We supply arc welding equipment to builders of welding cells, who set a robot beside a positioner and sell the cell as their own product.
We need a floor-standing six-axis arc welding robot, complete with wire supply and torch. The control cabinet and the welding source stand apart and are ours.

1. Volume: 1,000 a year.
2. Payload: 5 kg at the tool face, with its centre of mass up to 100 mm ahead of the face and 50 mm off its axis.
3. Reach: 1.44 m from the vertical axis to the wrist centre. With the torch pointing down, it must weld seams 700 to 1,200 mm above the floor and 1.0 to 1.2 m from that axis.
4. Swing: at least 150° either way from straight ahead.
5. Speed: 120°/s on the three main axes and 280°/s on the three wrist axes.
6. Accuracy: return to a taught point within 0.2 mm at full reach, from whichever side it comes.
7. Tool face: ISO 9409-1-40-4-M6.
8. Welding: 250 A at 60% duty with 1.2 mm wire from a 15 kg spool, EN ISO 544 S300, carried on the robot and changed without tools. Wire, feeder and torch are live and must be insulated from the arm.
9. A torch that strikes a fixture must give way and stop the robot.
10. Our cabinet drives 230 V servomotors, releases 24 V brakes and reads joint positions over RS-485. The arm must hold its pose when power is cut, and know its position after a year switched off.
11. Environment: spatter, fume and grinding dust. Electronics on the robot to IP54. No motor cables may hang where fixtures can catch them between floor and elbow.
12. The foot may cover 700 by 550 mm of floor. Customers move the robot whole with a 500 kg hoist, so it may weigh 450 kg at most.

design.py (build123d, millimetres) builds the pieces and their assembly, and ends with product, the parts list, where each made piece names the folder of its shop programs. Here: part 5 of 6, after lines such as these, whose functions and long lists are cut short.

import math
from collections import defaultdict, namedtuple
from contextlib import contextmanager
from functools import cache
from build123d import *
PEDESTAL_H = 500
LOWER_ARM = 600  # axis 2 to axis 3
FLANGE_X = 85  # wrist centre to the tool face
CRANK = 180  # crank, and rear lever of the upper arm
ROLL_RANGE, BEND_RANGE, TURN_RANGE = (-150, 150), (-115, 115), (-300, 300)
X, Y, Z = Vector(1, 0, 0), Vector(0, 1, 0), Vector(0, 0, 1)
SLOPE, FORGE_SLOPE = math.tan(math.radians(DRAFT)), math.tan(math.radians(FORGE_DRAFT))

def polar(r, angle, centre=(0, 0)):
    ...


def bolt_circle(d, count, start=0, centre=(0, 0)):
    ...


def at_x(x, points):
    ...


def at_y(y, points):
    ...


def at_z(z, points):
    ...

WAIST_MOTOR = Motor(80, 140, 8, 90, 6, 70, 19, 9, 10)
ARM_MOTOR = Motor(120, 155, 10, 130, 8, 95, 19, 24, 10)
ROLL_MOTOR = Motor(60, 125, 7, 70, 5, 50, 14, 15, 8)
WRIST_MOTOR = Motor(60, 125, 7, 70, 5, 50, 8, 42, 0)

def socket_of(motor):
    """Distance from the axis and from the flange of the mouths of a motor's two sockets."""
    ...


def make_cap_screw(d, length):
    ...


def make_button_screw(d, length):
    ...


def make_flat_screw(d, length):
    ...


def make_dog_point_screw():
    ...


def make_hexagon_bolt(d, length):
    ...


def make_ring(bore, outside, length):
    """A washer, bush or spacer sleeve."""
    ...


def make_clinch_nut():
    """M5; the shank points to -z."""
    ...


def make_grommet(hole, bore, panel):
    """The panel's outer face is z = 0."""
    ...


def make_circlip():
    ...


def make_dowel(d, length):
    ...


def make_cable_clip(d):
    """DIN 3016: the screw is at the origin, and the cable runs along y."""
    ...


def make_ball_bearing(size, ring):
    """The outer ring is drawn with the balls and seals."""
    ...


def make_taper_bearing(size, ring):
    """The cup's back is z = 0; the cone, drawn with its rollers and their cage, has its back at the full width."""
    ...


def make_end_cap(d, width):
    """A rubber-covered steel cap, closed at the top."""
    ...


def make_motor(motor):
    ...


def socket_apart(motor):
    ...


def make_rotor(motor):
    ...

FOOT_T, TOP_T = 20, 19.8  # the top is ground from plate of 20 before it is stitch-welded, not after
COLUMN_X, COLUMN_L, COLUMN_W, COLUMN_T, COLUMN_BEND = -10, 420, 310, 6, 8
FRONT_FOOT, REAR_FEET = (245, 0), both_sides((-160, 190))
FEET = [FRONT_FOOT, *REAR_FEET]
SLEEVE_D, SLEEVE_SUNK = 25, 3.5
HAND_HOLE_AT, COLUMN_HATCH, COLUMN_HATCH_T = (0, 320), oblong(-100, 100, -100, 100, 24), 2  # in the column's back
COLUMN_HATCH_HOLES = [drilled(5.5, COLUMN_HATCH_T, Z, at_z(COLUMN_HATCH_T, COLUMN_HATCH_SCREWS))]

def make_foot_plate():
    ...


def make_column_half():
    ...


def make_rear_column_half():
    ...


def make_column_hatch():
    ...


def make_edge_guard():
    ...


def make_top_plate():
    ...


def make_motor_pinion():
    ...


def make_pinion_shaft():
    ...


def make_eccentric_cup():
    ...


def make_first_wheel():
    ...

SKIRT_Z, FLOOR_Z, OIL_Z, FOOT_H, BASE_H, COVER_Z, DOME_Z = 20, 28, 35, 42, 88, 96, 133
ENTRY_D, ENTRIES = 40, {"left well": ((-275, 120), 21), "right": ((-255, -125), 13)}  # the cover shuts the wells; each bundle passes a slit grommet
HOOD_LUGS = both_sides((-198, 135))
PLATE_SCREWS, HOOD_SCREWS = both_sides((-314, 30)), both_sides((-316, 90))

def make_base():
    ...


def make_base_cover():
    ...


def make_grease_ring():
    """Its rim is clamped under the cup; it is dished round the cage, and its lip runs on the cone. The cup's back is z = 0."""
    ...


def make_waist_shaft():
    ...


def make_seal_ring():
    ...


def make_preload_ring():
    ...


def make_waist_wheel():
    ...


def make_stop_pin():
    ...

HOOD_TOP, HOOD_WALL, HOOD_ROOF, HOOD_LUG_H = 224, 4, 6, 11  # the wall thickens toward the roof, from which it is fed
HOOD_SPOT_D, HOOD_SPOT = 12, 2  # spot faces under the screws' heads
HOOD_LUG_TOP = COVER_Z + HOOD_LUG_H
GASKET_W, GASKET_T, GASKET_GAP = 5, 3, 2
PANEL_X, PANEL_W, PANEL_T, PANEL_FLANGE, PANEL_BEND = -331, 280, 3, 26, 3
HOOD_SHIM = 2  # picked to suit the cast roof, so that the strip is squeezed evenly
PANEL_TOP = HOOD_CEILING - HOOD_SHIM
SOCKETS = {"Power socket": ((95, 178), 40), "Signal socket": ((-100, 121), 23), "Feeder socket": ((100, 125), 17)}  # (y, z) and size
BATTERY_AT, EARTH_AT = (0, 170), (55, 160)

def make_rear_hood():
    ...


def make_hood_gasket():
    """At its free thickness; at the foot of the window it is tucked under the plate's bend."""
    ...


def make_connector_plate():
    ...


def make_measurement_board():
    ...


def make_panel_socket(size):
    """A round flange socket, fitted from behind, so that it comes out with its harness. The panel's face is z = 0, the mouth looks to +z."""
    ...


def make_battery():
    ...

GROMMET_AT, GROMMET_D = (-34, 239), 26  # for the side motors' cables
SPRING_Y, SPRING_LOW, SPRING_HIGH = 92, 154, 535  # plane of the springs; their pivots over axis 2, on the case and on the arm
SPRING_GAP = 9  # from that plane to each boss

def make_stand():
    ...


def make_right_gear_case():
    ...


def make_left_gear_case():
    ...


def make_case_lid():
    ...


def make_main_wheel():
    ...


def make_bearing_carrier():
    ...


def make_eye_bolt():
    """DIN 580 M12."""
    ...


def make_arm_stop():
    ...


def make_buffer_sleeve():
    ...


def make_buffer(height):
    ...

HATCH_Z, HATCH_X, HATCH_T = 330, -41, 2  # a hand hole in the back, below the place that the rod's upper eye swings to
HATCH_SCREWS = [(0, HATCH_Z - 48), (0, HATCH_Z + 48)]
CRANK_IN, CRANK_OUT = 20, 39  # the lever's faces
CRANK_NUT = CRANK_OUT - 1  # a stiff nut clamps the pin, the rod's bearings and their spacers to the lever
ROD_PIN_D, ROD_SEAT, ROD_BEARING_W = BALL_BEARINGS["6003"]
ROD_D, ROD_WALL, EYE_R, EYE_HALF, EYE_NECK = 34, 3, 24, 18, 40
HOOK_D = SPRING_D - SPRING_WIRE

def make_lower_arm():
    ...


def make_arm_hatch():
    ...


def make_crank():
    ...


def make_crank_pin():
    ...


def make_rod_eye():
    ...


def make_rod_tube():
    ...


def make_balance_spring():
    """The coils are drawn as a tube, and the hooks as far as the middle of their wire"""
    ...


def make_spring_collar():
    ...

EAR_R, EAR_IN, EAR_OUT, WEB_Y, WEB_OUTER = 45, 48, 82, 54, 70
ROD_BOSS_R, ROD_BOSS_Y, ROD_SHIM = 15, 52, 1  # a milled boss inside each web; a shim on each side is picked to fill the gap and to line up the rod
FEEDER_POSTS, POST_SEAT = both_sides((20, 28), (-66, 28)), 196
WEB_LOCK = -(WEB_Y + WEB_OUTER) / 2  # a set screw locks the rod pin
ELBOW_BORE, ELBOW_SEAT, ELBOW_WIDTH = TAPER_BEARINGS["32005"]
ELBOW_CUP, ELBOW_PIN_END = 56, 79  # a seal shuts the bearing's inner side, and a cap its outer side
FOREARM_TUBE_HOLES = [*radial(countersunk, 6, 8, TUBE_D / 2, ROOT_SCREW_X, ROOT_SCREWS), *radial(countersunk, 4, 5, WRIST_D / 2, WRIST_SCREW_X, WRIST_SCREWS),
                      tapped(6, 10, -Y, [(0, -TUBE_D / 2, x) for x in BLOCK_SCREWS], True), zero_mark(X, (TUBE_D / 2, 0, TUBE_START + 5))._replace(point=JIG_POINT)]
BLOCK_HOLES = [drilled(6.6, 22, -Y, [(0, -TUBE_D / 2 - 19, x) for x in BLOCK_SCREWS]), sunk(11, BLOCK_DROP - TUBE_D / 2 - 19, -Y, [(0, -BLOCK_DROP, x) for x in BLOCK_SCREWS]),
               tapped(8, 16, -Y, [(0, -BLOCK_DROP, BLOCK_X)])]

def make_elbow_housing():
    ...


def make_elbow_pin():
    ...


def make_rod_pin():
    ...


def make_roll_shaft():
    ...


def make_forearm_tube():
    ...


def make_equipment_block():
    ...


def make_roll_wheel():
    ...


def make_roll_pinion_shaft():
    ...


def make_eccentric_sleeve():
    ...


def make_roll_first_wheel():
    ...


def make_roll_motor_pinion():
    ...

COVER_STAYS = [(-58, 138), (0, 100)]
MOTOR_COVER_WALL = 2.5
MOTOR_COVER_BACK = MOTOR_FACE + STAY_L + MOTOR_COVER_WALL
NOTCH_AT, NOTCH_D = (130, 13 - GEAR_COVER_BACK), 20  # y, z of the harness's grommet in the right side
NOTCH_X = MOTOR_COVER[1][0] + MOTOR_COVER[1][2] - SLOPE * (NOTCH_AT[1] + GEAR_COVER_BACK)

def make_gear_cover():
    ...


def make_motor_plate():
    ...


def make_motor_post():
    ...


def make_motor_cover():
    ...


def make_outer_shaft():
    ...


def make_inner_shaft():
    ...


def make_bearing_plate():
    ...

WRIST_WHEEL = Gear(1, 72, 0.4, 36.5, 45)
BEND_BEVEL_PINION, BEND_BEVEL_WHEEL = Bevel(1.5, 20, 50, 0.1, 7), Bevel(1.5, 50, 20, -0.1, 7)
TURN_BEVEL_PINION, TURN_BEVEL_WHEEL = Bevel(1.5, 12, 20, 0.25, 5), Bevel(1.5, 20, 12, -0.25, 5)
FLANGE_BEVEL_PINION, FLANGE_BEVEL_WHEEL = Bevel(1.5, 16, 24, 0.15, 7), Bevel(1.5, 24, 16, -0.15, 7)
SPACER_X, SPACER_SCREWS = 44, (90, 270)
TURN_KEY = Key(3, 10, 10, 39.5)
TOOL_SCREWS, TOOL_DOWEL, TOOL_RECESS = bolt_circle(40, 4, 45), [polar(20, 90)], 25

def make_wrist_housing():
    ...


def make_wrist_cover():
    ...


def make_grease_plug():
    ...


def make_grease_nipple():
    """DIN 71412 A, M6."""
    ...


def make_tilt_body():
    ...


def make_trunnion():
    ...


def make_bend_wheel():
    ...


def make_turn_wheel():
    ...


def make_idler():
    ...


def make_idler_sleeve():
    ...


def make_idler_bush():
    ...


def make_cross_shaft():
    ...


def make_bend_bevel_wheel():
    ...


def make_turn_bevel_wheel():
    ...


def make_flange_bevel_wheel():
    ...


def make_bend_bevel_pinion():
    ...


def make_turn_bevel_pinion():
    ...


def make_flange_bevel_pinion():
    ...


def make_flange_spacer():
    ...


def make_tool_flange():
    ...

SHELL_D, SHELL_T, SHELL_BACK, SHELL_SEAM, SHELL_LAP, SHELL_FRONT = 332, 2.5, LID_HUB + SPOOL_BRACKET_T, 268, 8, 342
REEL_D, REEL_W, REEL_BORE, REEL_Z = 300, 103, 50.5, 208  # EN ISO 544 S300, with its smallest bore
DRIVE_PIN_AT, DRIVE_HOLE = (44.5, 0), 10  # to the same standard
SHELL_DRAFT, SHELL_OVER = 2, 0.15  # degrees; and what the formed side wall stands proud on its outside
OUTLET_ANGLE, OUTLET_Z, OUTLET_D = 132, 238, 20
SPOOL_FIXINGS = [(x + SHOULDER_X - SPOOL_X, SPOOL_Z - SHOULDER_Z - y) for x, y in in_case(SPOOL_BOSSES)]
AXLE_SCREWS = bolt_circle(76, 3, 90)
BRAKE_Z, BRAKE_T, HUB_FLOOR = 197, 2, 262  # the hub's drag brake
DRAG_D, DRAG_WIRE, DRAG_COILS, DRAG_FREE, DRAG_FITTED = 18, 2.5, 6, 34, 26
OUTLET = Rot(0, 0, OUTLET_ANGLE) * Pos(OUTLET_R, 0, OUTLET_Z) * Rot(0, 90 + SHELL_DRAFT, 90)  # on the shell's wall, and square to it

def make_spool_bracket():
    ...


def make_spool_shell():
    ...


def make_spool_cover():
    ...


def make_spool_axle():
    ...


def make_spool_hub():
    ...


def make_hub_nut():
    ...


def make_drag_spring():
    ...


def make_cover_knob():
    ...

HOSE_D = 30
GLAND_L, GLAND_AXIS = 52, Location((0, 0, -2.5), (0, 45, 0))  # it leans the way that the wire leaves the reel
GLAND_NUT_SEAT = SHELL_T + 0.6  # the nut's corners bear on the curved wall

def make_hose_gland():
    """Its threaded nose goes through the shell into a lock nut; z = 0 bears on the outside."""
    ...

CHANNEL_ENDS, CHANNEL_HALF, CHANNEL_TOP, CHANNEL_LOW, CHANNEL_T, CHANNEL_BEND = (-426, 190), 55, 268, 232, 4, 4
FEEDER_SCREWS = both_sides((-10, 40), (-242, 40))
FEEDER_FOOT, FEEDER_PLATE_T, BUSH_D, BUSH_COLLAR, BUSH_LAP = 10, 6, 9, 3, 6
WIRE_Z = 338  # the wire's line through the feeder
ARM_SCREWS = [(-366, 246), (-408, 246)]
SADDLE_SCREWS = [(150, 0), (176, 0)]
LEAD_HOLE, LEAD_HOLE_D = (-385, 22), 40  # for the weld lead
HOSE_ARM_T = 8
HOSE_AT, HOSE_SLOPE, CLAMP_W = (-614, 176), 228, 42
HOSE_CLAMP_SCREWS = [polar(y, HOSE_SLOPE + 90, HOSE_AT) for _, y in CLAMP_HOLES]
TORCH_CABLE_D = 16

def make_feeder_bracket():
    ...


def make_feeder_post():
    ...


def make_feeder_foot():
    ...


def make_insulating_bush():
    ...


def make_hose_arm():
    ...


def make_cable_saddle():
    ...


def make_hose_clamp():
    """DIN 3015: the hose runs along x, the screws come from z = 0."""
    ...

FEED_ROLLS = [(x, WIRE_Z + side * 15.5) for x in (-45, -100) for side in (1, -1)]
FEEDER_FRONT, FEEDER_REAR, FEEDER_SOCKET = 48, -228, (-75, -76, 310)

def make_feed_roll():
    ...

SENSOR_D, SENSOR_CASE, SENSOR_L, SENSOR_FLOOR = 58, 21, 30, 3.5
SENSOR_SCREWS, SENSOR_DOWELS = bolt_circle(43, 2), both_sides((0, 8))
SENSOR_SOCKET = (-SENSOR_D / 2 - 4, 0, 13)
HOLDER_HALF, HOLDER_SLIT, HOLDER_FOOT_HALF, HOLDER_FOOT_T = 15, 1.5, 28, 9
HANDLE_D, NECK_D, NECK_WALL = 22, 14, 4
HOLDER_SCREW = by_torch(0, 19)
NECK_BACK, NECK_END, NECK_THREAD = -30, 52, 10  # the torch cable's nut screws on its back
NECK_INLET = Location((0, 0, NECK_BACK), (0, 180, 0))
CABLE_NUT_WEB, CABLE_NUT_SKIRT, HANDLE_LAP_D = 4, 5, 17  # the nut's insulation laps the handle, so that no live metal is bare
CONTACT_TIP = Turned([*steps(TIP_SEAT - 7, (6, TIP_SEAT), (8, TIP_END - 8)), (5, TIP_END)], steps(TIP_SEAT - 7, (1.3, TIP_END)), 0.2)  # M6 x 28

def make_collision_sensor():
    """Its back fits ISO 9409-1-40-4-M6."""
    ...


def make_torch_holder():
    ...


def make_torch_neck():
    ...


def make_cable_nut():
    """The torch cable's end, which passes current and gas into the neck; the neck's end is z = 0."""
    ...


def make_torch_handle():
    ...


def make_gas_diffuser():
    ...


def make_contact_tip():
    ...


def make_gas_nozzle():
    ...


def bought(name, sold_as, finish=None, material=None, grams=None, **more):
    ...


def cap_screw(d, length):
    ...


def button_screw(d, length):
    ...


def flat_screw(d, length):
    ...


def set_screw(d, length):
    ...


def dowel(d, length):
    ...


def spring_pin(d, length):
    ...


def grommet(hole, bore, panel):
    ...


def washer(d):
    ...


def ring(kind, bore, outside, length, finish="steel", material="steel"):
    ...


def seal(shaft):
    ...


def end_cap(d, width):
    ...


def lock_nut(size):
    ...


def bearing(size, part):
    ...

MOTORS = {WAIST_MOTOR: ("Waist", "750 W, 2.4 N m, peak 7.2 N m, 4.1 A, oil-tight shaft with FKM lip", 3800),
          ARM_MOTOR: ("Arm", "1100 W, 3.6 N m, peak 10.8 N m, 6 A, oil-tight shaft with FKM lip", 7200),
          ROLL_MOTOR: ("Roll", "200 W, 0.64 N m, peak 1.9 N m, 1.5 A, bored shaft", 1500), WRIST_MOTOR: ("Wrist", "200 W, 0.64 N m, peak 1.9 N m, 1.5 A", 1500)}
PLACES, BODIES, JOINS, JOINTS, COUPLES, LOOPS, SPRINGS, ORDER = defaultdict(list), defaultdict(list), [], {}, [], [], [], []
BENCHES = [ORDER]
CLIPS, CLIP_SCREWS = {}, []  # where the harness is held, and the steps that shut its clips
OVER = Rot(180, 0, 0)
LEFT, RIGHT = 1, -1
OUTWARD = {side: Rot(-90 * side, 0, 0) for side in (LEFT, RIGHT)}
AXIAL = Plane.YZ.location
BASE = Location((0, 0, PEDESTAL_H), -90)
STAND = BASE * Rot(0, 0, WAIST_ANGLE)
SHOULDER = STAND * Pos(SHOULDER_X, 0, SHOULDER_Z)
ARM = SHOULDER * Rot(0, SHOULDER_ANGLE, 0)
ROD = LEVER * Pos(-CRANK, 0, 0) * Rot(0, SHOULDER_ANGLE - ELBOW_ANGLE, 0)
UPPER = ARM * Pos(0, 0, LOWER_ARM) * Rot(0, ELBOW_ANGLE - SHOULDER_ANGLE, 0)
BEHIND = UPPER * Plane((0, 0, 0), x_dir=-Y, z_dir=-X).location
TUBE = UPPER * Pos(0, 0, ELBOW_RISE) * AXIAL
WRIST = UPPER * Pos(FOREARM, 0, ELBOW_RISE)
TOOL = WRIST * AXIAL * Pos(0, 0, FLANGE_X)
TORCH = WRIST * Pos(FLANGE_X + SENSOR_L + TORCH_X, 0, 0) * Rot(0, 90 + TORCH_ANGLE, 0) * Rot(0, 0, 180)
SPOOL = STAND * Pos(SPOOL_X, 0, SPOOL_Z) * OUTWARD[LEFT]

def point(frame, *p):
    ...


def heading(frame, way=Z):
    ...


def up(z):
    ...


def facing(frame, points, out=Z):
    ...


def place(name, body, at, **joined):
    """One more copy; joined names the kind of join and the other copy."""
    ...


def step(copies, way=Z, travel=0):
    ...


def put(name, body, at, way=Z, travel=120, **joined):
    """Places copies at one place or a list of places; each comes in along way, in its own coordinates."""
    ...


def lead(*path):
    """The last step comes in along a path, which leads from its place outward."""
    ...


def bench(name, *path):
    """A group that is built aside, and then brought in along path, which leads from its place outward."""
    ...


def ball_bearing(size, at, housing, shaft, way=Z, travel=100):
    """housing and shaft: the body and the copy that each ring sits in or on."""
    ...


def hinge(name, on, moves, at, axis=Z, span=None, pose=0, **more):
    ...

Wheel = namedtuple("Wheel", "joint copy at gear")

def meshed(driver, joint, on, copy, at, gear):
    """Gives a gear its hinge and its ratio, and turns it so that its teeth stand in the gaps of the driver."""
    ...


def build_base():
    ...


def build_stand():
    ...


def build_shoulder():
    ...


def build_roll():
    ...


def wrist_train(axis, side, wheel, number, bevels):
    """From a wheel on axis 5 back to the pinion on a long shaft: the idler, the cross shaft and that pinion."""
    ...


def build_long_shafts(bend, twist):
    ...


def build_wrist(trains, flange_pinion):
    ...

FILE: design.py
def build_upper_arm():
    hinge("elbow pivot", "lower arm", "upper arm", UPPER, Y)
    with bench("upper arm", heading(UPPER, Z) * 200):
        build_roll()
        hinge("bend", "forearm", "tilt", WRIST, Y, BEND_RANGE)
        hinge("turn", "tilt", "flange", WRIST * Pos(SPACER_X, 0, 0), X, TURN_RANGE, after={"shoulder": 0, "elbow": 0, "bend": 0})
        flange_pinion = meshed(Wheel("turn", "Flange bevel wheel-1", WRIST * AXIAL * OVER, FLANGE_BEVEL_WHEEL), "flange pinion", "tilt", "Flange bevel pinion-1",
                               WRIST * OUTWARD[LEFT] * OVER, FLANGE_BEVEL_PINION)
        hinge("turn wheel", "forearm", "turn wheel", flange_pinion.at * up(-TURN_KEY.z), -Z)
        LOOPS.append({"between": ["turn wheel", "flange pinion"], "at": point(flange_pinion.at, 5, 0, -TURN_KEY.z), "axis": heading(flange_pinion.at)})
        trains = {RIGHT: wrist_train("bend", RIGHT, Wheel("bend", "Bend wheel-1", WRIST * OUTWARD[RIGHT], WRIST_WHEEL), 1, (BEND_BEVEL_WHEEL, BEND_BEVEL_PINION)),
                  LEFT: wrist_train("turn", LEFT, Wheel("turn wheel", "Turn wheel-1", flange_pinion.at * OVER, WRIST_WHEEL), 2, (TURN_BEVEL_WHEEL, TURN_BEVEL_PINION))}
        build_long_shafts(trains[RIGHT][2], trains[LEFT][2])
        with bench("wrist", heading(TUBE) * 100):
            build_wrist(trains, flange_pinion)
        put(flat_screw(4, 10), "forearm", [facing(TUBE, h.at, h.out)[0] for h in FOREARM_TUBE_HOLES[4:8]])
    for side in (RIGHT, LEFT):
        ear = UPPER * OUTWARD[side]
        put(seal(ELBOW_BORE), "upper arm", ear * up(EAR_IN + 0.5), press="Elbow housing-1")
        pin = put("Elbow pin", "lower arm", ear)
        put(bearing("32005", "outer"), "upper arm", ear * up(ELBOW_CUP), press="Elbow housing-1")
        put(bearing("32005", "inner"), "lower arm", ear * up(ELBOW_CUP), press=pin)  # a push fit, so that the nut sets the preload
        put(lock_nut("KM5"), "lower arm", ear * up(ELBOW_CUP + ELBOW_WIDTH))
        put(end_cap(ELBOW_SEAT, 7), "upper arm", ear * up(EAR_OUT - 7.5), press="Elbow housing-1")


def build_rod():
    hinge("rod pivot", "crank", "rod", ROD, Y)
    LOOPS.append({"between": ["rod", "upper arm"], "at": point(ROD, 0, 0, LOWER_ARM), "axis": heading(ROD, Y)})
    ends = [ROD * Plane((0, 0, z), x_dir=toward, z_dir=Y).location for z, toward in ((0, Z), (LOWER_ARM, -Z))]
    with bench("rod", heading(ROD, X) * -60 - heading(ROD) * 30, heading(UPPER, X) * -200):
        tube = put("Rod tube", "rod", ROD)
        eyes = [put("Rod eye", "rod", end, -X, weld=tube) for end in ends]  # MAG fillet all round
        for end, eye, pin in zip(ends, eyes, (("crank", "Crank pin-1"), ("upper arm", "Rod pin-1"))):
            for at in (end, end * OVER):
                ball_bearing("6003", at * up(EYE_HALF - ROD_BEARING_W), ("rod", eye), pin)
                if at is end:
                    put(ring("Spacer sleeve", ROD_PIN_D, 22, 2 * (EYE_HALF - ROD_BEARING_W)), pin[0], at * up(ROD_BEARING_W - EYE_HALF), -Z)
    put(ring("Spacer sleeve", ROD_PIN_D, 22, CRANK_IN - EYE_HALF), "crank", ends[0] * up(EYE_HALF), -Y, 60)
    put("Crank pin", "crank", ends[0], -Z, 80, press="Crank-1")
    put(washer(12), "crank", ends[0] * up(CRANK_NUT), travel=25)
    put("Stiff nut M12", "crank", ends[0] * up(CRANK_NUT + 2.5), travel=25)
    for kind, outside, start, stop in (("Spacer sleeve", 22, EYE_HALF, ROD_BOSS_Y - ROD_SHIM), ("Shim ring", 24, ROD_BOSS_Y - ROD_SHIM, ROD_BOSS_Y)):
        put(ring(kind, ROD_PIN_D, outside, stop - start), "upper arm", [ends[1] * up(start), ends[1] * up(-stop)])
        lead(heading(UPPER, (-1, 0, -1)) * 150)
    put("Rod pin", "upper arm", ends[1], travel=160, press="Elbow housing-1")
    put(set_screw(6, 10), "upper arm", facing(UPPER, [(-CRANK - ROD_PIN_D / 2 - 10, WEB_LOCK, 0)], -X), travel=60)


def build_spring(side, name):
    pivots = {"stand": point(SHOULDER, 0, side * SPRING_Y, SPRING_LOW), "lower arm": point(ARM, 0, side * SPRING_Y, SPRING_HIGH)}
    along = (pivots["lower arm"] - pivots["stand"]).normalized()
    ends = {body: Plane(at, x_dir=heading(ARM, Y).cross(along), z_dir=along).location for body, at in pivots.items()}
    with bench(name, heading(ends["stand"], X) * 200):
        spring = put("Balance spring", "stand", ends["stand"] * up(-HOOK_D / 2))
        for body, at in ends.items():
            put("Spring collar", body, at * OUTWARD[LEFT], travel=30)
            bush = put(ring("Wrapped bush", 12, 14, 15, "bronze", "bronze"), body, at * OUTWARD[LEFT] * up(-7.5), travel=30, press=BODIES[body][-1])
            put("Spring collar", body, at * OUTWARD[RIGHT], travel=30, press=bush)
    SPRINGS.append({"copy": spring, "from": ["stand", pivots["stand"]], "to": ["lower arm", pivots["lower arm"]]})
    put("Shoulder screw", "stand", facing(ends["stand"], [(0, side * SPRING_GAP, 0)], -Y * side))

def close_covers():
    BENCHES[-1] += CLIP_SCREWS
    hatch = PLACES["Rear column half"][0] * Pos(COLUMN_L / 2, *HAND_HOLE_AT) * AXIAL
    put("Column hatch", "base", hatch, travel=60)
    put(button_screw(5, 8), "base", facing(hatch, COLUMN_HATCH_HOLES[0].at))
    put(ring("Shim ring", 6, 18, HOOD_SHIM), "base", facing(BASE, at_z(PANEL_TOP, HOOD_SCREWS)), travel=30)
    put(ring("Spacer sleeve", 6.4, 12, GASKET_GAP), "base", facing(BASE, at_z(COVER_Z, HOOD_LUGS)), travel=30)
    with bench("rear hood", Z * 1.5, heading(BASE, X) * -1.5, Z * 135):
        put("Hood gasket", "base", BASE, -Z, 130, glue=put("Rear hood", "base", BASE))
    put(cap_screw(6, 16), "base", facing(BASE, at_z(HOOD_LUG_TOP - HOOD_SPOT, HOOD_LUGS)))
    put(button_screw(5, 12), "base", facing(BASE, at_z(HOOD_TOP - HOOD_SPOT, HOOD_SCREWS)))
    put("Arm hatch", "lower arm", ARM * Pos(HATCH_X - HATCH_T, 0, 0) * AXIAL, -Z, 60)
    put(button_screw(4, 10), "lower arm", facing(ARM, at_x(HATCH_X - HATCH_T, HATCH_SCREWS), -X), travel=60)
    with bench("motor cover", heading(BEHIND) * 210):
        put("Motor cover", "upper arm", BEHIND)
        put(grommet(NOTCH_D, 15, MOTOR_COVER_WALL), "upper arm", BEHIND * Plane((NOTCH_X, *NOTCH_AT), x_dir=Y, z_dir=(1, 0, SLOPE)).location, -Y, 40)
    put(button_screw(5, 8), "upper arm", facing(BEHIND, at_z(MOTOR_COVER_BACK, COVER_STAYS)))
    put("Equipment block", "forearm", TUBE, -Y)
    put(cap_screw(6, 25), "forearm", facing(TUBE, BLOCK_HOLES[0].at, -Y))


def build_pedestal():
    floor = BASE * up(-PEDESTAL_H)
    foot = put("Foot plate", "base", floor)
    halves = [put(name, "base", floor * Location((COLUMN_X, 0, FOOT_T), angle), travel=480, weld=foot)  # MAG fillets
              for name, angle in (("Column half", 0), ("Rear column half", 180))]
    top = put("Top plate", "base", BASE * up(-TOP_T), weld=halves[0])
    JOINS.extend([[*halves, "weld"], [top, halves[1], "weld"]])
    put(ring("Guide sleeve", 17, SLEEVE_D, 12), "base", facing(BASE, at_z(-SLEEVE_SUNK, REAR_FEET)))
    put("Edge guard", "base", BASE * up(-TOP_T), travel=40, glue=top)


def build_spool():
    with bench("spool bracket", heading(SPOOL) * 200):
        bracket = put("Spool bracket", "stand", SPOOL)
        axle = put("Spool axle", "stand", SPOOL, press=bracket)
    put(flat_screw(8, 20), "stand", facing(SPOOL, at_z(SHELL_BACK, SPOOL_FIXINGS)), travel=200)
    put("Spool shell", "stand", SPOOL, travel=200)
    put(bought("Large washer M6", "large washer ISO7093 M6", "zinc steel", "steel", 3), "stand", facing(SPOOL, at_z(SHELL_BACK + SHELL_T, AXLE_SCREWS)), travel=200)
    put(button_screw(6, 10), "stand", facing(SPOOL, at_z(SHELL_BACK + SHELL_T + 1.6, AXLE_SCREWS)), travel=200)
    put("Hose gland", "stand", SPOOL * OUTLET * up(SHELL_OVER), travel=20)
    put("Gland nut", "stand", SPOOL * OUTLET * up(-GLAND_NUT_SEAT) * OVER, travel=20)
    lining = put(ring("Friction washer", 20, 40, BRAKE_T, "brown plastic", "phenolic laminate"), "stand", SPOOL * up(BRAKE_Z), travel=200)
    hub = put("Spool hub", "spool", SPOOL, travel=200)
    put(spring_pin(8, 20), "spool", SPOOL * Pos(*DRIVE_PIN_AT, BRAKE_Z + BRAKE_T), travel=200, press=hub)
    put(bought("Large washer M10", "large washer ISO7093 M10", "zinc steel", "steel", 12), "stand", SPOOL * up(HUB_FLOOR))
    spring = put("Drag spring", "stand", SPOOL * up(HUB_FLOOR + 2.5))
    SPRINGS.append({"copy": spring, "from": ["stand", point(SPOOL, 0, 0, HUB_FLOOR + 2.5)], "to": ["stand", point(SPOOL, 0, 0, HUB_FLOOR + 2.5 + DRAG_FITTED)]})
    put(washer(10), "stand", SPOOL * up(HUB_FLOOR + 2.5 + DRAG_FITTED))
    put("Stiff nut M10", "stand", SPOOL * up(HUB_FLOOR + 4.5 + DRAG_FITTED))  # sets the drag: 140 N, 1.4 N m
    put("Wire spool", "spool", SPOOL * up(REEL_Z), travel=200)
    put("Hub nut", "spool", SPOOL * up(REEL_Z + REEL_W))
    put("Stiff nut M10", "stand", SPOOL * up(SHELL_FRONT - SHELL_T - 2.5 - 11.4))
    put("Large washer M10", "stand", SPOOL * up(SHELL_FRONT - SHELL_T - 2.5))
    put("Spool cover", "stand", SPOOL)
    put("Cover knob", "stand", SPOOL * up(SHELL_FRONT + 0.1))
    hinge("spool", "stand", "spool", SPOOL * up(OUTLET_Z), holds_by=[lining, hub])


def build_feeder():
    put("Feeder post", "upper arm", facing(UPPER, at_z(0, FEEDER_POSTS)))
    with bench("feeder bracket", heading(UPPER) * 100):
        put("Feeder bracket", "upper arm", UPPER)
        put(grommet(LEAD_HOLE_D, 32, CHANNEL_T), "upper arm", UPPER * Pos(*LEAD_HOLE, CHANNEL_TOP))
        put("Cable saddle", "upper arm", UPPER * OUTWARD[RIGHT], Y)
        put(cap_screw(6, 16), "upper arm", facing(UPPER, at_z(CHANNEL_TOP - CHANNEL_T, SADDLE_SCREWS), -Z))
    put(cap_screw(8, 90), "upper arm", facing(UPPER, at_z(CHANNEL_TOP, FEEDER_POSTS)))
    put("Feeder foot", "upper arm", facing(UPPER, at_z(CHANNEL_TOP, FEEDER_SCREWS)), travel=30)
    step([place("Wire feeder", "upper arm", UPPER), *(place("Feed roll", "upper arm", at, press="Wire feeder-1") for at in facing(UPPER, at_y(0, FEED_ROLLS), Y))], heading(UPPER), 60)
    for piece, z in (("Insulating bush", 0), (washer(5), BUSH_COLLAR), (cap_screw(5, 35), BUSH_COLLAR + 1)):
        put(piece, "upper arm", facing(UPPER, at_z(CHANNEL_TOP + FEEDER_FOOT + FEEDER_PLATE_T + z, FEEDER_SCREWS)))
    for x, y in FEEDER_SCREWS:
        put("Stiff nut M5", "upper arm", facing(UPPER, [(x, y, CHANNEL_TOP - CHANNEL_T)], -Z))
        lead(heading(UPPER) * (CHANNEL_LOW - CHANNEL_TOP), heading(UPPER, Y * y) * 80)


def build_hose_arm():
    side = UPPER * Pos(0, CHANNEL_HALF + HOSE_ARM_T, 0) * OUTWARD[RIGHT]
    put("Hose arm", "upper arm", side, -Z)
    put(cap_screw(8, 20), "upper arm", facing(side, at_z(0, ARM_SCREWS), -Z))
    put("Nut M8", "upper arm", facing(side, at_z(HOSE_ARM_T + CHANNEL_T, ARM_SCREWS)), travel=30)
    put("Hose clamp", "upper arm", side * Location((*HOSE_AT, HOSE_ARM_T), HOSE_SLOPE))
    put(cap_screw(6, 40), "upper arm", facing(side, at_z(0, HOSE_CLAMP_SCREWS), -Z))


def build_torch():
    put(dowel(6, 14), "flange", facing(TOOL, at_z(-6, TOOL_DOWEL)), press="Tool flange-1")
    step([place("Collision sensor", "flange", TOOL), place("Sensor plate", "flange", TOOL)], heading(TOOL), 120)
    put(cap_screw(6, 12), "flange", facing(TOOL, at_z(SENSOR_FLOOR, TOOL_SCREWS)))
    mount = TOOL * up(SENSOR_L)
    put(dowel(4, 12), "flange", facing(mount, at_z(-7, SENSOR_DOWELS)), press="Sensor plate-1")
    side = WRIST * Pos(FLANGE_X + SENSOR_L, 0, 0) * OUTWARD[RIGHT]
    holder = put("Torch holder", "flange", side, X)
    put(cap_screw(6, 16), "flange", facing(mount, at_z(HOLDER_FOOT_T, SENSOR_SCREWS)))
    with bench("torch", heading(TORCH) * 80):
        neck = put("Torch neck", "flange", TORCH)
        put("Torch handle", "flange", TORCH, glue=neck, clamp=holder)
        for name in ("Gas diffuser", "Contact tip", "Nozzle insulator", "Gas nozzle"):
            put(name, "flange", TORCH)
    put(cap_screw(6, 30), "flange", side * Pos(*HOLDER_SCREW, HOLDER_HALF))
    put("Cable nut", "flange", TORCH * NECK_INLET, travel=30)


build_pedestal()
with bench("robot", Z * 100):
    build_base()
    build_stand()
    build_shoulder()
    build_upper_arm()
    build_rod()
    build_feeder()
put(washer(16), "base", facing(BASE, at_z(FOOT_H, FEET)), travel=70)
for base_foot in FEET:
    put("Base bolt", "base", BASE * Pos(*base_foot, FOOT_H + 3))
    lead(Z * 75, heading(BASE, base_foot) * 200)
close_covers()  # the arm is wired once it stands on its pedestal, and is shipped on it
build_hose_arm()
build_spool()
build_torch()


# ======================================================================== Wiring
# The controller's cabinet holds the drives, the brake relays and the stop circuit, which cuts the drives and drops the brakes.
#   Drives, 3 x 230 V: 4.1 A (axis 1), 6 A (2, 3), 1.5 A (4 to 6), peaks three times that -> power socket -> arm harness -> each motor's power plug
#   Brake relay, 24 V 3 A -> power socket -> arm harness -> the same plugs
#   Logic, 24 V 0.2 A, and RS-485 -> signal socket -> serial lead -> measurement board -> a screened cable to each resolver
#   Battery, 3.6 V -> battery lead -> measurement board
#   Welding set, 48 V 2.5 A and 24 V 0.3 A -> feeder socket -> arm harness -> feed motor, tacho and gas valve
#   Stop circuit, 24 V 10 mA -> feeder socket -> arm harness -> feeder -> the torch cable's two control leads -> sensor lead -> collision sensor's break contact
#   Welding set, 250 A at 60% duty, and gas -> weld lead -> feeder -> torch cable -> neck -> contact tip
def along(frame, *points):
    return [point(frame, *p) for p in points]


def hold(frame, at, way, **by):
    return {**by, "at": point(frame, *at), "along": heading(frame, way)}


def end(copy, by, frame, at, out, row=Y, **more):
    return {"on": copy, "by": by, "at": point(frame, *at), "out": heading(frame, out), "row": heading(frame, row), **more}


def socket_end(name, *rings):
    """Solder cups on the back of a panel socket, in rings of (diameter, count)."""
    cups = at_x(PANEL_X + 12, [p for d, count in rings for p in bolt_circle(d, count, 0, SOCKETS[name][0])])
    return end(f"{name}-1", "solder", BASE, (PANEL_X + 12, *SOCKETS[name][0]), X, pins={str(k): p for k, p in enumerate(along(BASE, *cups), 1)})


AXIS_MOTORS = dict(enumerate([(WAIST_MOTOR, 1), (ARM_MOTOR, 1), (ARM_MOTOR, 2), (ROLL_MOTOR, 1), (WRIST_MOTOR, 1), (WRIST_MOTOR, 2)], 1))
MOTOR_CABLES = {WAIST_MOTOR: (0.5, 7, 4.1), ARM_MOTOR: (0.75, 8, 6), ROLL_MOTOR: (0.34, 6.2, 1.5), WRIST_MOTOR: (0.34, 6.2, 1.5)}  # mm2, across, amps


def motor_end(axis, by, side):
    motor, number = AXIS_MOTORS[axis]
    name, (r, z) = f"{MOTORS[motor][0]} motor", socket_of(motor)
    return end(f"{name}-{number}", by, PLACES[name][number - 1], (r, side * socket_apart(motor) / 2, z), -Z, keyed=f"label, axis {axis}")


def resolver_ends(axis):
    return {f"j{axis}": {"board": "Measurement board-1", "ref": f"J{axis}", "keyed": f"label, axis {axis}"}, f"r{axis}": motor_end(axis, "M12 8", 1)}


def resolver_cable(axis):
    """Three twisted pairs; the screen's drain wire goes to the board's earthed edge."""
    nets = ("EXC_A", "EXC_B", *(f"{winding}{axis}{pole}" for winding in ("SIN", "COS") for pole in "PN"), "SCREEN")
    cores = zip(nets, ("white", "brown", "green", "yellow", "grey", "pink", "black"))
    return {"kind": "7x0.08 screened robot cable for torsion, twisted pairs", "d": 4.3, "from": f"j{axis}", "to": f"r{axis}",
            "cores": [[net, str(pin), str(pin), colour, 0.03] for pin, (net, colour) in enumerate(cores, 1)]}


def motor_cable(axis):
    """Phases, earth and brake in one jacket; the screen is clamped in the metal shells of socket and plug."""
    section, d, amps = MOTOR_CABLES[AXIS_MOTORS[axis][0]]
    cores = [(f"U{axis}", "brown", amps), (f"V{axis}", "black", amps), (f"W{axis}", "grey", amps), ("PE", "green-yellow", 0), (f"BRAKE{axis}", "red", 0.5), ("BRAKE 0V", "blue", 0.5)]
    return {"kind": f"6x{section} screened robot cable for torsion, 600 V", "d": d, "from": "power", "to": f"m{axis}",
            "cores": [[net, str(6 * (axis - 1) + pin), str(pin), colour, load] for pin, (net, colour, load) in enumerate(cores, 1)]}


def sleeved(*via):
    return {"via": via, "cover": "braid"}


def side_motor_runs(axis, side):
    way = along(STAND, (85, 25 * side, 225), (55, 36 * side, 195), (-10, 26 * side, 228), *at_y(55 * side, [GROMMET_AT]), *at_y(90 * side, [GROMMET_AT]))
    return [sleeved("stand", 315, *way, f"fork{axis}"), [f"fork{axis}", 85, f"m{axis}"], [f"fork{axis}", 90, f"r{axis}"]]


ARM_HARNESS = {
    "name": "Arm harness", "after": f"Base bolt-{len(FEET)}",
    "ends": {"power": socket_end("Power socket", (32, 18), (21, 12), (10, 6), (0, 1)), "supply": socket_end("Feeder socket", (10, 8)),
             "earth": end("Button screw M5x8-1", "ring M5", BASE, (PANEL_X + PANEL_T, *EARTH_AT), -Z, X),
             "feeder": end("Wire feeder-1", "M17 8", UPPER, FEEDER_SOCKET, -Y, X),
             "m1": {**motor_end(1, "M12 power 6", -1), "exit": heading(BASE, (-1, 1, 0))},  # angled
             **{f"m{axis}": motor_end(axis, "M12 power 6", -1) for axis in range(2, 7)}, **{k: v for axis in range(2, 7) for k, v in resolver_ends(axis).items()}},
    "holds": {**CLIPS, "left": hold(BASE, (*ENTRIES["left well"][0], 135), -Z),
              "floor": hold(BASE, (-135, 92, 15), X), "stand": hold(STAND, (55, 0, 256), X),
              **{f"fork{axis}": hold(STAND, (GROMMET_AT[0] + 2, 140 * side, GROMMET_AT[1] + 3), Y * side) for axis, side in ((2, RIGHT), (3, LEFT))},
              "elbow": hold(UPPER, (-142, -106, 103), (-1, -0.2, 0.9)), "wrist": hold(BEHIND, (NOTCH_X - 1, *NOTCH_AT), (-1, 0, 0.2)), "roll": hold(UPPER, (-168, -104, 172), Z)},
    "runs": [["power", 75, "left"], ["power", 89, "m1"], ["earth", 95, "left"], ["left", 43, "left well"], ["supply", 72, "left well"],
             *([f"j{axis}", length, "right"] for axis, length in enumerate((95, 110, 105, 110, 120), 2)),
             sleeved("left well", 198, point(BASE, -228, 118, 15), "floor"),
             sleeved("right", 370, *along(BASE, (-257, -131, 38), (-258, -85, 13), (-250, 10, 13), (-200, 75, 13)), "floor"),
             # It hangs in a loop in the column. The 560 that lie along axis 1 take its twist, 300 degrees a metre; the cables are torsion cables for 360.
             sleeved("floor", 43, "floor clip", 1370, *along(BASE, (-20, 92, -5), (60, 90, -120), (130, 70, -345), (70, 35, -445), (0, 0, -355), (0, 0, 0), (0, 0, 140)),
                     "waist clip", 82, "stand"),
             *side_motor_runs(2, RIGHT), *side_motor_runs(3, LEFT),
             sleeved("stand", 142, "shoulder clip", 319, point(ARM, 10, -15, 0), "cheek clip", 203, "wall clip", 450, point(ARM, 8, 0, 560),
                     *along(UPPER, (-35, -8, 22), (-68, -62, 28)), "elbow clip", 45, "elbow"),
             sleeved("elbow", 62, "wrist"), ["wrist", 96, "m5"], ["wrist", 106, "r5"],
             sleeved("wrist", 89, "plate clip"), ["plate clip", 62, "m6"], ["plate clip", 83, "r6"],
             sleeved("elbow", 79, "roll"), ["roll", 90, "m4"], ["roll", 105, "r4"], ["roll", 220, point(UPPER, -140, -140, 280), "feeder"]],
    "wires": [["PE", "power.37", "earth.1", "AWG16 green-yellow"]],
    "cables": [*(motor_cable(axis) for axis in AXIS_MOTORS), *(resolver_cable(axis) for axis in range(2, 7)),
               {"kind": "8x0.34 robot cable for torsion", "d": 6.5, "from": "supply", "to": "feeder", "cores": [
                   [net, str(pin), str(pin), colour, amps] for pin, (net, colour, amps) in enumerate(
                       [("FEED+", "red", 2.5), ("FEED-", "black", 2.5), ("GAS+", "brown", 0.3), ("GAS-", "blue", 0.3), ("TACHO+", "white", 0.01), ("TACHO-", "grey", 0.01),
                        ("CRASH+", "yellow", 0.01), ("CRASH-", "green", 0.01)], 1)]}],
}
HARNESSES = [
    ARM_HARNESS,
    {"name": "Waist resolver cable", "after": "@connector plate", "ends": resolver_ends(1),
     "runs": [["j1", 300, *along(BASE, (-272, -112, 140), (-285, -72, 112), (-312, -35, 116), (-312, 35, 116), (-292, 62, 104)), "r1"]], "cables": [resolver_cable(1)]},
    {"name": "Serial lead", "after": "Battery-1", "ends": {"socket": socket_end("Signal socket", (12, 4)), "board": {"board": "Measurement board-1", "ref": "J7"}},
     "runs": [{"via": ["socket", 105, point(BASE, -296, -138, 150), "board"], "cover": "twisted"}],
     "wires": [[net, f"socket.{pin}", f"board.{pin}", f"AWG24 {colour}", 0.2] for pin, (net, colour) in enumerate([("+24V", "red"), ("GND", "black"), ("A", "white"), ("B", "blue")], 1)]},
    {"name": "Battery lead", "after": "Battery-1",
     "ends": {"cell": end("Battery-1", "lead", BASE, (PANEL_X + 12, BATTERY_AT[0] - 10, BATTERY_AT[1] + 15), -Y, Z), "board": {"board": "Measurement board-1", "ref": "J8"}},
     "runs": [["cell", 60, "board"]], "wires": [["BAT", "cell.1", "board.1", "AWG24 red", 0.01], ["GND", "cell.2", "board.2", "AWG24 black", 0.01]]},
    {"name": "Sensor lead",
     "ends": {"sensor": end("Collision sensor-1", "M8 3", TOOL, SENSOR_SOCKET, -X, exit=heading(TOOL)), "cable": end("Cable nut-1", "lead", TORCH * NECK_INLET, (0, HANDLE_D / 2, 2), Y, X)},
     "runs": [["sensor", 65, "cable"]],
     "cables": [{"kind": "2x0.25 robot cable", "d": 3.6, "from": "sensor", "to": "cable", "cores": [["CRASH+", "1", "1", "brown", 0.01], ["CRASH-", "3", "2", "blue", 0.01]]}]},
    {"name": "Weld lead",
     "ends": {"stud": end("Wire feeder-1", "screw", UPPER, (FEEDER_REAR + 1, 21, 308), -X, fitted_in_place=True),
              "valve": end("Wire feeder-1", "fitting", UPPER, (FEEDER_REAR + 1, 34, 298), -X, fitted_in_place=True),
              **{name: {"by": "open", "body": "upper arm", "at": point(UPPER, x, y, 6), "out": heading(UPPER, (0.2, 0, 1))} for name, x, y in (("current", -414, 42), ("gas", -422, 49))}},
     "holds": {"split": hold(UPPER, (-300, 24, 310), -X), "tie": hold(UPPER, (-395, 45, 200), -Z, tie="Hose arm-1"), "tail": hold(UPPER, (-408, 45, 50), (-0.2, 0, -1))},
     "runs": [["stud", 74, "split"], ["valve", 78, "split"], {"via": ["split", 180, point(UPPER, *LEAD_HOLE, CHANNEL_TOP), "tie", 153, "tail"], "cover": "sleeve"}, ["tail", 45, "current"], ["tail", 47, "gas"]],
     "wires": [["WELD", "current.1", "stud.1", "50 mm2 black silicone flex", 194]], "cables": [{"kind": "PU hose 6x4, black", "d": 6, "from": "gas", "to": "valve"}]},
]


def through(body, frame, *stations):
    return [[body, point(frame, *at), heading(frame, way)] for at, way in stations]


def pitched(angle, sideways=0):
    x, z = polar(1, angle)
    return x, sideways, z


HOSE_Y = CHANNEL_HALF - CLAMP_W / 2
HOSE_TOP, HOSE_BELOW = at_y(HOSE_Y, [polar(reach, HOSE_SLOPE, HOSE_AT) for reach in (-20, 20)])
HOSE_SLUNG, SLUNG_SLOPE = (-724, HOSE_Y, 53), 240
# These are bought ready-made with the torch and the feeder, and hang free; they are drawn by their line alone
CABLES = [
    # The torch cable, 1 m: the wire's liner, with current, gas and two control leads round it. Its bow beside the forearm is the slack for the wrist.
    {"d": TORCH_CABLE_D, "finish": "black rubber", "through": [
        *through("upper arm", UPPER, ((FEEDER_FRONT, 0, WIRE_Z), X), ((157, 0, 332), pitched(-12)), ((229, 0, 290), pitched(-50)),
                 ((500, 180, 167), pitched(-32, 0.4)), ((683, 152, 183), pitched(42, -0.9))),
        *through("flange", TORCH * NECK_INLET, ((0, 0, CABLE_NUT_WEB), -Z))]},
    # Its liner runs on through the neck to the contact tip.
    {"d": 4, "finish": "steel", "through": through("flange", TORCH, ((0, 0, NECK_BACK - CABLE_NUT_WEB), Z), ((0, 0, CONTACT_TIP.outer[0][1]), Z))},
    # The wire's liner, from the feeder into its hose
    {"d": 10, "finish": "black plastic", "through": through("upper arm", UPPER, ((FEEDER_REAR, 0, WIRE_Z), -X), ((-417, 10, 308), pitched(207)), (HOSE_TOP, pitched(HOSE_SLOPE - 10)))},
    # The hose that brings the wire from the spool
    {"d": HOSE_D, "finish": "black rubber", "through": [
        *through("upper arm", UPPER, *((at, pitched(HOSE_SLOPE)) for at in (HOSE_TOP, HOSE_BELOW)), (HOSE_SLUNG, pitched(SLUNG_SLOPE))),
        *through("stand", STAND, ((-812, 110, 512), pitched(302, 0.2)), ((-344, 200, 335), pitched(2, 0.13))),
        *through("stand", PLACES["Hose gland"][0] * GLAND_AXIS, ((0, 0, GLAND_L), -Z))]},
    # The cord that holds the hose in, and its strap round the hose
    {"d": HOSE_D + 4, "finish": "grey plastic", "through": through("upper arm", UPPER, *((Vector(HOSE_SLUNG) + Vector(pitched(SLUNG_SLOPE)) * by, pitched(SLUNG_SLOPE)) for by in (-7, 7)))},
    {"d": 6, "finish": "black rubber", "through": through("upper arm", UPPER, ((-430, CHANNEL_HALF - 3, 135), pitched(205)), (HOSE_SLUNG, pitched(185)))},
]

if __name__ == "__main__":
    assembly = Compound(children=[
        *[at * make_foot_plate() for at in PLACES["Foot plate"]],  # Foot plate
        *[at * make_column_half() for at in PLACES["Column half"]],  # Column half
        *[at * make_top_plate() for at in PLACES["Top plate"]],  # Top plate
        *[at * make_base() for at in PLACES["Base"]],  # Base
        *[at * make_base_cover() for at in PLACES["Base cover"]],  # Base cover
        *[at * make_stand() for at in PLACES["Stand"]],  # Stand
        *[at * make_right_gear_case() for at in PLACES["Right gear case"]],  # Right gear case
        *[at * make_left_gear_case() for at in PLACES["Left gear case"]],  # Left gear case
        *[at * make_lower_arm() for at in PLACES["Lower arm"]],  # Lower arm
        *[at * make_crank() for at in PLACES["Crank"]],  # Crank
        *[at * make_tilt_body() for at in PLACES["Tilt body"]],  # Tilt body
        *[at * make_rear_hood() for at in PLACES["Rear hood"]],  # Rear hood
        *[at * make_case_lid() for at in PLACES["Case lid"]],  # Case lid
        *[at * make_elbow_housing() for at in PLACES["Elbow housing"]],  # Elbow housing
        *[at * make_wrist_housing() for at in PLACES["Wrist housing"]],  # Wrist housing
        *[at * make_gear_cover() for at in PLACES["Gear cover"]],  # Gear cover
        *[at * make_equipment_block() for at in PLACES["Equipment block"]],  # Equipment block
        *[at * make_motor_plate() for at in PLACES["Motor plate"]],  # Motor plate
        *[at * make_bearing_plate() for at in PLACES["Bearing plate"]],  # Bearing plate
        *[at * make_torch_holder() for at in PLACES["Torch holder"]],  # Torch holder
        *[at * make_feeder_post() for at in PLACES["Feeder post"]],  # Feeder post
        *[at * make_wrist_cover() for at in PLACES["Wrist cover"]],  # Wrist cover
        *[at * make_connector_plate() for at in PLACES["Connector plate"]],  # Connector plate
        *[at * make_arm_hatch() for at in PLACES["Arm hatch"]],  # Arm hatch
        *[at * make_spool_bracket() for at in PLACES["Spool bracket"]],  # Spool bracket
        *[at * make_rod_eye() for at in PLACES["Rod eye"]],  # Rod eye
        *[at * make_rod_tube() for at in PLACES["Rod tube"]],  # Rod tube
        *[at * make_forearm_tube() for at in PLACES["Forearm tube"]],  # Forearm tube
        *[at * make_feeder_bracket() for at in PLACES["Feeder bracket"]],  # Feeder bracket
        *[at * make_hose_arm() for at in PLACES["Hose arm"]],  # Hose arm
        *[at * make_stop_pin() for at in PLACES["Stop pin"]],  # Stop pin
        *[at * make_spool_axle() for at in PLACES["Spool axle"]],  # Spool axle
        *[at * make_spring_collar() for at in PLACES["Spring collar"]],  # Spring collar
        *[at * make_bearing_carrier() for at in PLACES["Bearing carrier"]],  # Bearing carrier
        *[at * make_waist_shaft() for at in PLACES["Waist shaft"]],  # Waist shaft
        *[at * make_roll_shaft() for at in PLACES["Roll shaft"]],  # Roll shaft
        *[at * make_trunnion() for at in PLACES["Trunnion"]],  # Trunnion
        *[at * make_idler_bush() for at in PLACES["Idler bush"]],  # Idler bush
        *[at * make_flange_spacer() for at in PLACES["Flange spacer"]],  # Flange spacer
        *[at * make_arm_stop() for at in PLACES["Arm stop"]],  # Arm stop
        *[at * make_crank_pin() for at in PLACES["Crank pin"]],  # Crank pin
        *[at * make_rod_pin() for at in PLACES["Rod pin"]],  # Rod pin
        *[at * make_elbow_pin() for at in PLACES["Elbow pin"]],  # Elbow pin
        *[at * make_tool_flange() for at in PLACES["Tool flange"]],  # Tool flange
        *[at * make_outer_shaft() for at in PLACES["Outer shaft"]],  # Outer shaft
        *[at * make_inner_shaft() for at in PLACES["Inner shaft"]],  # Inner shaft
        *[at * make_waist_wheel() for at in PLACES["Waist wheel"]],  # Waist wheel
        *[at * make_roll_wheel() for at in PLACES["Roll wheel"]],  # Roll wheel
        *[at * make_bend_wheel() for at in PLACES["Bend wheel"]],  # Bend wheel
        *[at * make_turn_wheel() for at in PLACES["Turn wheel"]],  # Turn wheel
        *[at * make_motor_pinion() for at in PLACES["Motor pinion"]],  # Motor pinion
        *[at * make_first_wheel() for at in PLACES["First wheel"]],  # First wheel
        *[at * make_pinion_shaft() for at in PLACES["Pinion shaft"]],  # Pinion shaft
        *[at * make_main_wheel() for at in PLACES["Main wheel"]],  # Main wheel
        *[at * make_roll_motor_pinion() for at in PLACES["Roll motor pinion"]],  # Roll motor pinion
        *[at * make_roll_first_wheel() for at in PLACES["Roll first wheel"]],  # Roll first wheel
        *[at * make_roll_pinion_shaft() for at in PLACES["Roll pinion shaft"]],  # Roll pinion shaft
        *[at * make_cross_shaft() for at in PLACES["Cross shaft"]],  # Cross shaft
        *[at * make_idler() for at in PLACES["Idler"]],  # Idler
        *[at * make_bend_bevel_pinion() for at in PLACES["Bend bevel pinion"]],  # Bend bevel pinion
        *[at * make_bend_bevel_wheel() for at in PLACES["Bend bevel wheel"]],  # Bend bevel wheel
        *[at * make_turn_bevel_pinion() for at in PLACES["Turn bevel pinion"]],  # Turn bevel pinion
        *[at * make_turn_bevel_wheel() for at in PLACES["Turn bevel wheel"]],  # Turn bevel wheel
        *[at * make_flange_bevel_pinion() for at in PLACES["Flange bevel pinion"]],  # Flange bevel pinion
        *[at * make_balance_spring() for at in PLACES["Balance spring"]],  # Balance spring
        *[at * make_drag_spring() for at in PLACES["Drag spring"]],  # Drag spring
        *[at * make_motor_cover() for at in PLACES["Motor cover"]],  # Motor cover
        *[at * make_spool_shell() for at in PLACES["Spool shell"]],  # Spool shell
        *[at * make_spool_cover() for at in PLACES["Spool cover"]],  # Spool cover
        *[at * make_spool_hub() for at in PLACES["Spool hub"]],  # Spool hub
        *[at * make_hub_nut() for at in PLACES["Hub nut"]],  # Hub nut
        *[at * make_cable_saddle() for at in PLACES["Cable saddle"]],  # Cable saddle
        *[at * make_torch_handle() for at in PLACES["Torch handle"]],  # Torch handle
        *[at * make_torch_neck() for at in PLACES["Torch neck"]],  # Torch neck
        *[at * make_gas_diffuser() for at in PLACES["Gas diffuser"]],  # Gas diffuser
        *[at * make_gas_nozzle() for at in PLACES["Gas nozzle"]],  # Gas nozzle
        *[at * make_measurement_board() for at in PLACES["Measurement board"]],  # Measurement board
        *[at * make_eccentric_cup() for at in PLACES["Eccentric cup"]],  # Eccentric cup
        *[at * make_eccentric_sleeve() for at in PLACES["Eccentric sleeve"]],  # Eccentric sleeve
        *[at * make_seal_ring() for at in PLACES["Seal ring"]],  # Seal ring
        *[at * make_preload_ring() for at in PLACES["Preload ring"]],  # Preload ring
        *[at * make_motor_post() for at in PLACES["Motor post"]],  # Motor post
        *[at * make_flange_bevel_wheel() for at in PLACES["Flange bevel wheel"]],  # Flange bevel wheel
        *[at * make_idler_sleeve() for at in PLACES["Idler sleeve"]],  # Idler sleeve
        *[at * make_rear_column_half() for at in PLACES["Rear column half"]],  # Rear column half
        *[at * make_column_hatch() for at in PLACES["Column hatch"]],  # Column hatch
        *[at * make_feeder_foot() for at in PLACES["Feeder foot"]],  # Feeder foot
        *[at * make_insulating_bush() for at in PLACES["Insulating bush"]],  # Insulating bush
        *[at * make_motor(ARM_MOTOR) for at in PLACES["Arm motor"]],  # Arm motor
        *[at * make_rotor(ARM_MOTOR) for at in PLACES["Arm rotor"]],  # Arm rotor
        *[at * make_hexagon_bolt(16, 65) for at in PLACES["Base bolt"]],  # Base bolt
        *[at * make_battery() for at in PLACES["Battery"]],  # Battery
        *[at * make_ball_bearing("3200", "inner") for at in PLACES["Bearing 3200 inner"]],  # Bearing 3200 inner
        *[at * make_ball_bearing("3200", "outer") for at in PLACES["Bearing 3200 outer"]],  # Bearing 3200 outer
        *[at * make_taper_bearing("32005", "inner") for at in PLACES["Bearing 32005 inner"]],  # Bearing 32005 inner
        *[at * make_taper_bearing("32005", "outer") for at in PLACES["Bearing 32005 outer"]],  # Bearing 32005 outer
        *[at * make_taper_bearing("32916", "inner") for at in PLACES["Bearing 32916 inner"]],  # Bearing 32916 inner
        *[at * make_taper_bearing("32916", "outer") for at in PLACES["Bearing 32916 outer"]],  # Bearing 32916 outer
        *[at * make_taper_bearing("32920", "inner") for at in PLACES["Bearing 32920 inner"]],  # Bearing 32920 inner
        *[at * make_taper_bearing("32920", "outer") for at in PLACES["Bearing 32920 outer"]],  # Bearing 32920 outer
        *[at * make_ball_bearing("3805", "inner") for at in PLACES["Bearing 3805 inner"]],  # Bearing 3805 inner
        *[at * make_ball_bearing("3805", "outer") for at in PLACES["Bearing 3805 outer"]],  # Bearing 3805 outer
        *[at * make_ball_bearing("6003", "inner") for at in PLACES["Bearing 6003 inner"]],  # Bearing 6003 inner
        *[at * make_ball_bearing("6003", "outer") for at in PLACES["Bearing 6003 outer"]],  # Bearing 6003 outer
        *[at * make_ball_bearing("6004", "inner") for at in PLACES["Bearing 6004 inner"]],  # Bearing 6004 inner
        *[at * make_ball_bearing("6004", "outer") for at in PLACES["Bearing 6004 outer"]],  # Bearing 6004 outer
        *[at * make_ball_bearing("61806", "inner") for at in PLACES["Bearing 61806 inner"]],  # Bearing 61806 inner
        *[at * make_ball_bearing("61806", "outer") for at in PLACES["Bearing 61806 outer"]],  # Bearing 61806 outer
        *[at * make_ball_bearing("61809", "inner") for at in PLACES["Bearing 61809 inner"]],  # Bearing 61809 inner
        *[at * make_ball_bearing("61809", "outer") for at in PLACES["Bearing 61809 outer"]],  # Bearing 61809 outer

        *[at * make_ball_bearing("61812", "inner") for at in PLACES["Bearing 61812 inner"]],  # Bearing 61812 inner
        *[at * make_ball_bearing("61812", "outer") for at in PLACES["Bearing 61812 outer"]],  # Bearing 61812 outer
        *[at * make_ball_bearing("61816", "inner") for at in PLACES["Bearing 61816 inner"]],  # Bearing 61816 inner
        *[at * make_ball_bearing("61816", "outer") for at in PLACES["Bearing 61816 outer"]],  # Bearing 61816 outer
        *[at * make_ball_bearing("61820", "inner") for at in PLACES["Bearing 61820 inner"]],  # Bearing 61820 inner
        *[at * make_ball_bearing("61820", "outer") for at in PLACES["Bearing 61820 outer"]],  # Bearing 61820 outer
        *[at * make_ball_bearing("61900", "inner") for at in PLACES["Bearing 61900 inner"]],  # Bearing 61900 inner
        *[at * make_ball_bearing("61900", "outer") for at in PLACES["Bearing 61900 outer"]],  # Bearing 61900 outer
        *[at * make_ball_bearing("61903", "inner") for at in PLACES["Bearing 61903 inner"]],  # Bearing 61903 inner
        *[at * make_ball_bearing("61903", "outer") for at in PLACES["Bearing 61903 outer"]],  # Bearing 61903 outer
        *[at * make_ball_bearing("61905", "inner") for at in PLACES["Bearing 61905 inner"]],  # Bearing 61905 inner
        *[at * make_ball_bearing("61905", "outer") for at in PLACES["Bearing 61905 outer"]],  # Bearing 61905 outer
        *[at * make_ball_bearing("6204", "inner") for at in PLACES["Bearing 6204 inner"]],  # Bearing 6204 inner
        *[at * make_ball_bearing("6204", "outer") for at in PLACES["Bearing 6204 outer"]],  # Bearing 6204 outer
        *[at * make_buffer(15) for at in PLACES["Buffer 15"]],  # Buffer 15
        *[at * make_buffer(20) for at in PLACES["Buffer 20"]],  # Buffer 20
        *[at * make_buffer_sleeve() for at in PLACES["Buffer sleeve"]],  # Buffer sleeve
        *[at * make_button_screw(3, 8) for at in PLACES["Button screw M3x8"]],  # Button screw M3x8
        *[at * make_button_screw(4, 10) for at in PLACES["Button screw M4x10"]],  # Button screw M4x10
        *[at * make_button_screw(5, 12) for at in PLACES["Button screw M5x12"]],  # Button screw M5x12
        *[at * make_button_screw(5, 8) for at in PLACES["Button screw M5x8"]],  # Button screw M5x8
        *[at * make_button_screw(6, 10) for at in PLACES["Button screw M6x10"]],  # Button screw M6x10
        *[at * make_cable_clip(12) for at in PLACES["Cable clip 12"]],  # Cable clip 12
        *[at * make_cable_clip(19) for at in PLACES["Cable clip 19"]],  # Cable clip 19
        *[at * make_cable_clip(24) for at in PLACES["Cable clip 24"]],  # Cable clip 24
        *[at * make_grommet(ENTRY_D, 13, COVER_Z - BASE_H) for at in PLACES["Cable entry 13"]],  # Cable entry 13
        *[at * make_grommet(ENTRY_D, 21, COVER_Z - BASE_H) for at in PLACES["Cable entry 21"]],  # Cable entry 21
        *[at * make_cable_nut() for at in PLACES["Cable nut"]],  # Cable nut
        *[at * make_cap_screw(10, 25) for at in PLACES["Cap screw M10x25"]],  # Cap screw M10x25
        *[at * make_cap_screw(10, 35) for at in PLACES["Cap screw M10x35"]],  # Cap screw M10x35
        *[at * make_cap_screw(12, 45) for at in PLACES["Cap screw M12x45"]],  # Cap screw M12x45
        *[at * make_cap_screw(3, 6) for at in PLACES["Cap screw M3x6"]],  # Cap screw M3x6
        *[at * make_cap_screw(4, 16) for at in PLACES["Cap screw M4x16"]],  # Cap screw M4x16
        *[at * make_cap_screw(5, 20) for at in PLACES["Cap screw M5x20"]],  # Cap screw M5x20
        *[at * make_cap_screw(5, 25) for at in PLACES["Cap screw M5x25"]],  # Cap screw M5x25
        *[at * make_cap_screw(5, 35) for at in PLACES["Cap screw M5x35"]],  # Cap screw M5x35
        *[at * make_cap_screw(6, 10) for at in PLACES["Cap screw M6x10"]],  # Cap screw M6x10
        *[at * make_cap_screw(6, 12) for at in PLACES["Cap screw M6x12"]],  # Cap screw M6x12
        *[at * make_cap_screw(6, 16) for at in PLACES["Cap screw M6x16"]],  # Cap screw M6x16
        *[at * make_cap_screw(6, 20) for at in PLACES["Cap screw M6x20"]],  # Cap screw M6x20
        *[at * make_cap_screw(6, 25) for at in PLACES["Cap screw M6x25"]],  # Cap screw M6x25
        *[at * make_cap_screw(6, 30) for at in PLACES["Cap screw M6x30"]],  # Cap screw M6x30
        *[at * make_cap_screw(6, 40) for at in PLACES["Cap screw M6x40"]],  # Cap screw M6x40
        *[at * make_cap_screw(6, 65) for at in PLACES["Cap screw M6x65"]],  # Cap screw M6x65
        *[at * make_cap_screw(8, 16) for at in PLACES["Cap screw M8x16"]],  # Cap screw M8x16
        *[at * make_cap_screw(8, 20) for at in PLACES["Cap screw M8x20"]],  # Cap screw M8x20
        *[at * make_cap_screw(8, 25) for at in PLACES["Cap screw M8x25"]],  # Cap screw M8x25
        *[at * make_cap_screw(8, 90) for at in PLACES["Cap screw M8x90"]],  # Cap screw M8x90
        *[at * make_circlip() for at in PLACES["Circlip"]],  # Circlip
        *[at * make_clinch_nut() for at in PLACES["Clinch nut"]],  # Clinch nut
        *[at * make_collision_sensor() for at in PLACES["Collision sensor"]],  # Collision sensor
        *[at * make_contact_tip() for at in PLACES["Contact tip"]],  # Contact tip
        *[at * make_cover_knob() for at in PLACES["Cover knob"]],  # Cover knob
        *[at * make_dog_point_screw() for at in PLACES["Dog point screw"]],  # Dog point screw
        *[at * make_dowel(4, 12) for at in PLACES["Dowel 4x12"]],  # Dowel 4x12
        *[at * make_dowel(5, 14) for at in PLACES["Dowel 5x14"]],  # Dowel 5x14
        *[at * make_dowel(6, 14) for at in PLACES["Dowel 6x14"]],  # Dowel 6x14
        *[at * make_dowel(8, 16) for at in PLACES["Dowel 8x16"]],  # Dowel 8x16
        *[at * make_edge_guard() for at in PLACES["Edge guard"]],  # Edge guard
        *[at * make_end_cap(100, 7) for at in PLACES["End cap 100x7"]],  # End cap 100x7
        *[at * make_end_cap(47, 7) for at in PLACES["End cap 47x7"]],  # End cap 47x7
        *[at * make_end_cap(65, 10) for at in PLACES["End cap 65x10"]],  # End cap 65x10
        *[at * make_eye_bolt() for at in PLACES["Eye bolt"]],  # Eye bolt
        *[at * make_feed_roll() for at in PLACES["Feed roll"]],  # Feed roll
        *[at * make_panel_socket(17) for at in PLACES["Feeder socket"]],  # Feeder socket
        *[at * make_flat_screw(3, 20) for at in PLACES["Flat screw M3x20"]],  # Flat screw M3x20
        *[at * make_flat_screw(4, 10) for at in PLACES["Flat screw M4x10"]],  # Flat screw M4x10
        *[at * make_flat_screw(4, 8) for at in PLACES["Flat screw M4x8"]],  # Flat screw M4x8
        *[at * make_flat_screw(5, 25) for at in PLACES["Flat screw M5x25"]],  # Flat screw M5x25
        *[at * make_flat_screw(6, 16) for at in PLACES["Flat screw M6x16"]],  # Flat screw M6x16
        *[at * make_flat_screw(8, 20) for at in PLACES["Flat screw M8x20"]],  # Flat screw M8x20
        *[at * make_ring(20, 40, 2) for at in PLACES["Friction washer 20x40x2"]],  # Friction washer 20x40x2
        *[at * make_grease_nipple() for at in PLACES["Grease nipple"]],  # Grease nipple
        *[at * make_grease_plug() for at in PLACES["Grease plug"]],  # Grease plug
        *[at * make_grease_ring() for at in PLACES["Grease ring"]],  # Grease ring
        *[at * make_grommet(20, 15, 2.5) for at in PLACES["Grommet 20x15x2.5"]],  # Grommet 20x15x2.5
        *[at * make_grommet(26, 22, 32) for at in PLACES["Grommet 26x22x32"]],  # Grommet 26x22x32
        *[at * make_grommet(40, 32, 4) for at in PLACES["Grommet 40x32x4"]],  # Grommet 40x32x4
        *[at * make_ring(17, 25, 12) for at in PLACES["Guide sleeve 17x25x12"]],  # Guide sleeve 17x25x12
        *[at * make_hood_gasket() for at in PLACES["Hood gasket"]],  # Hood gasket
        *[at * make_hose_clamp() for at in PLACES["Hose clamp"]],  # Hose clamp
        *[at * make_hose_gland() for at in PLACES["Hose gland"]],  # Hose gland
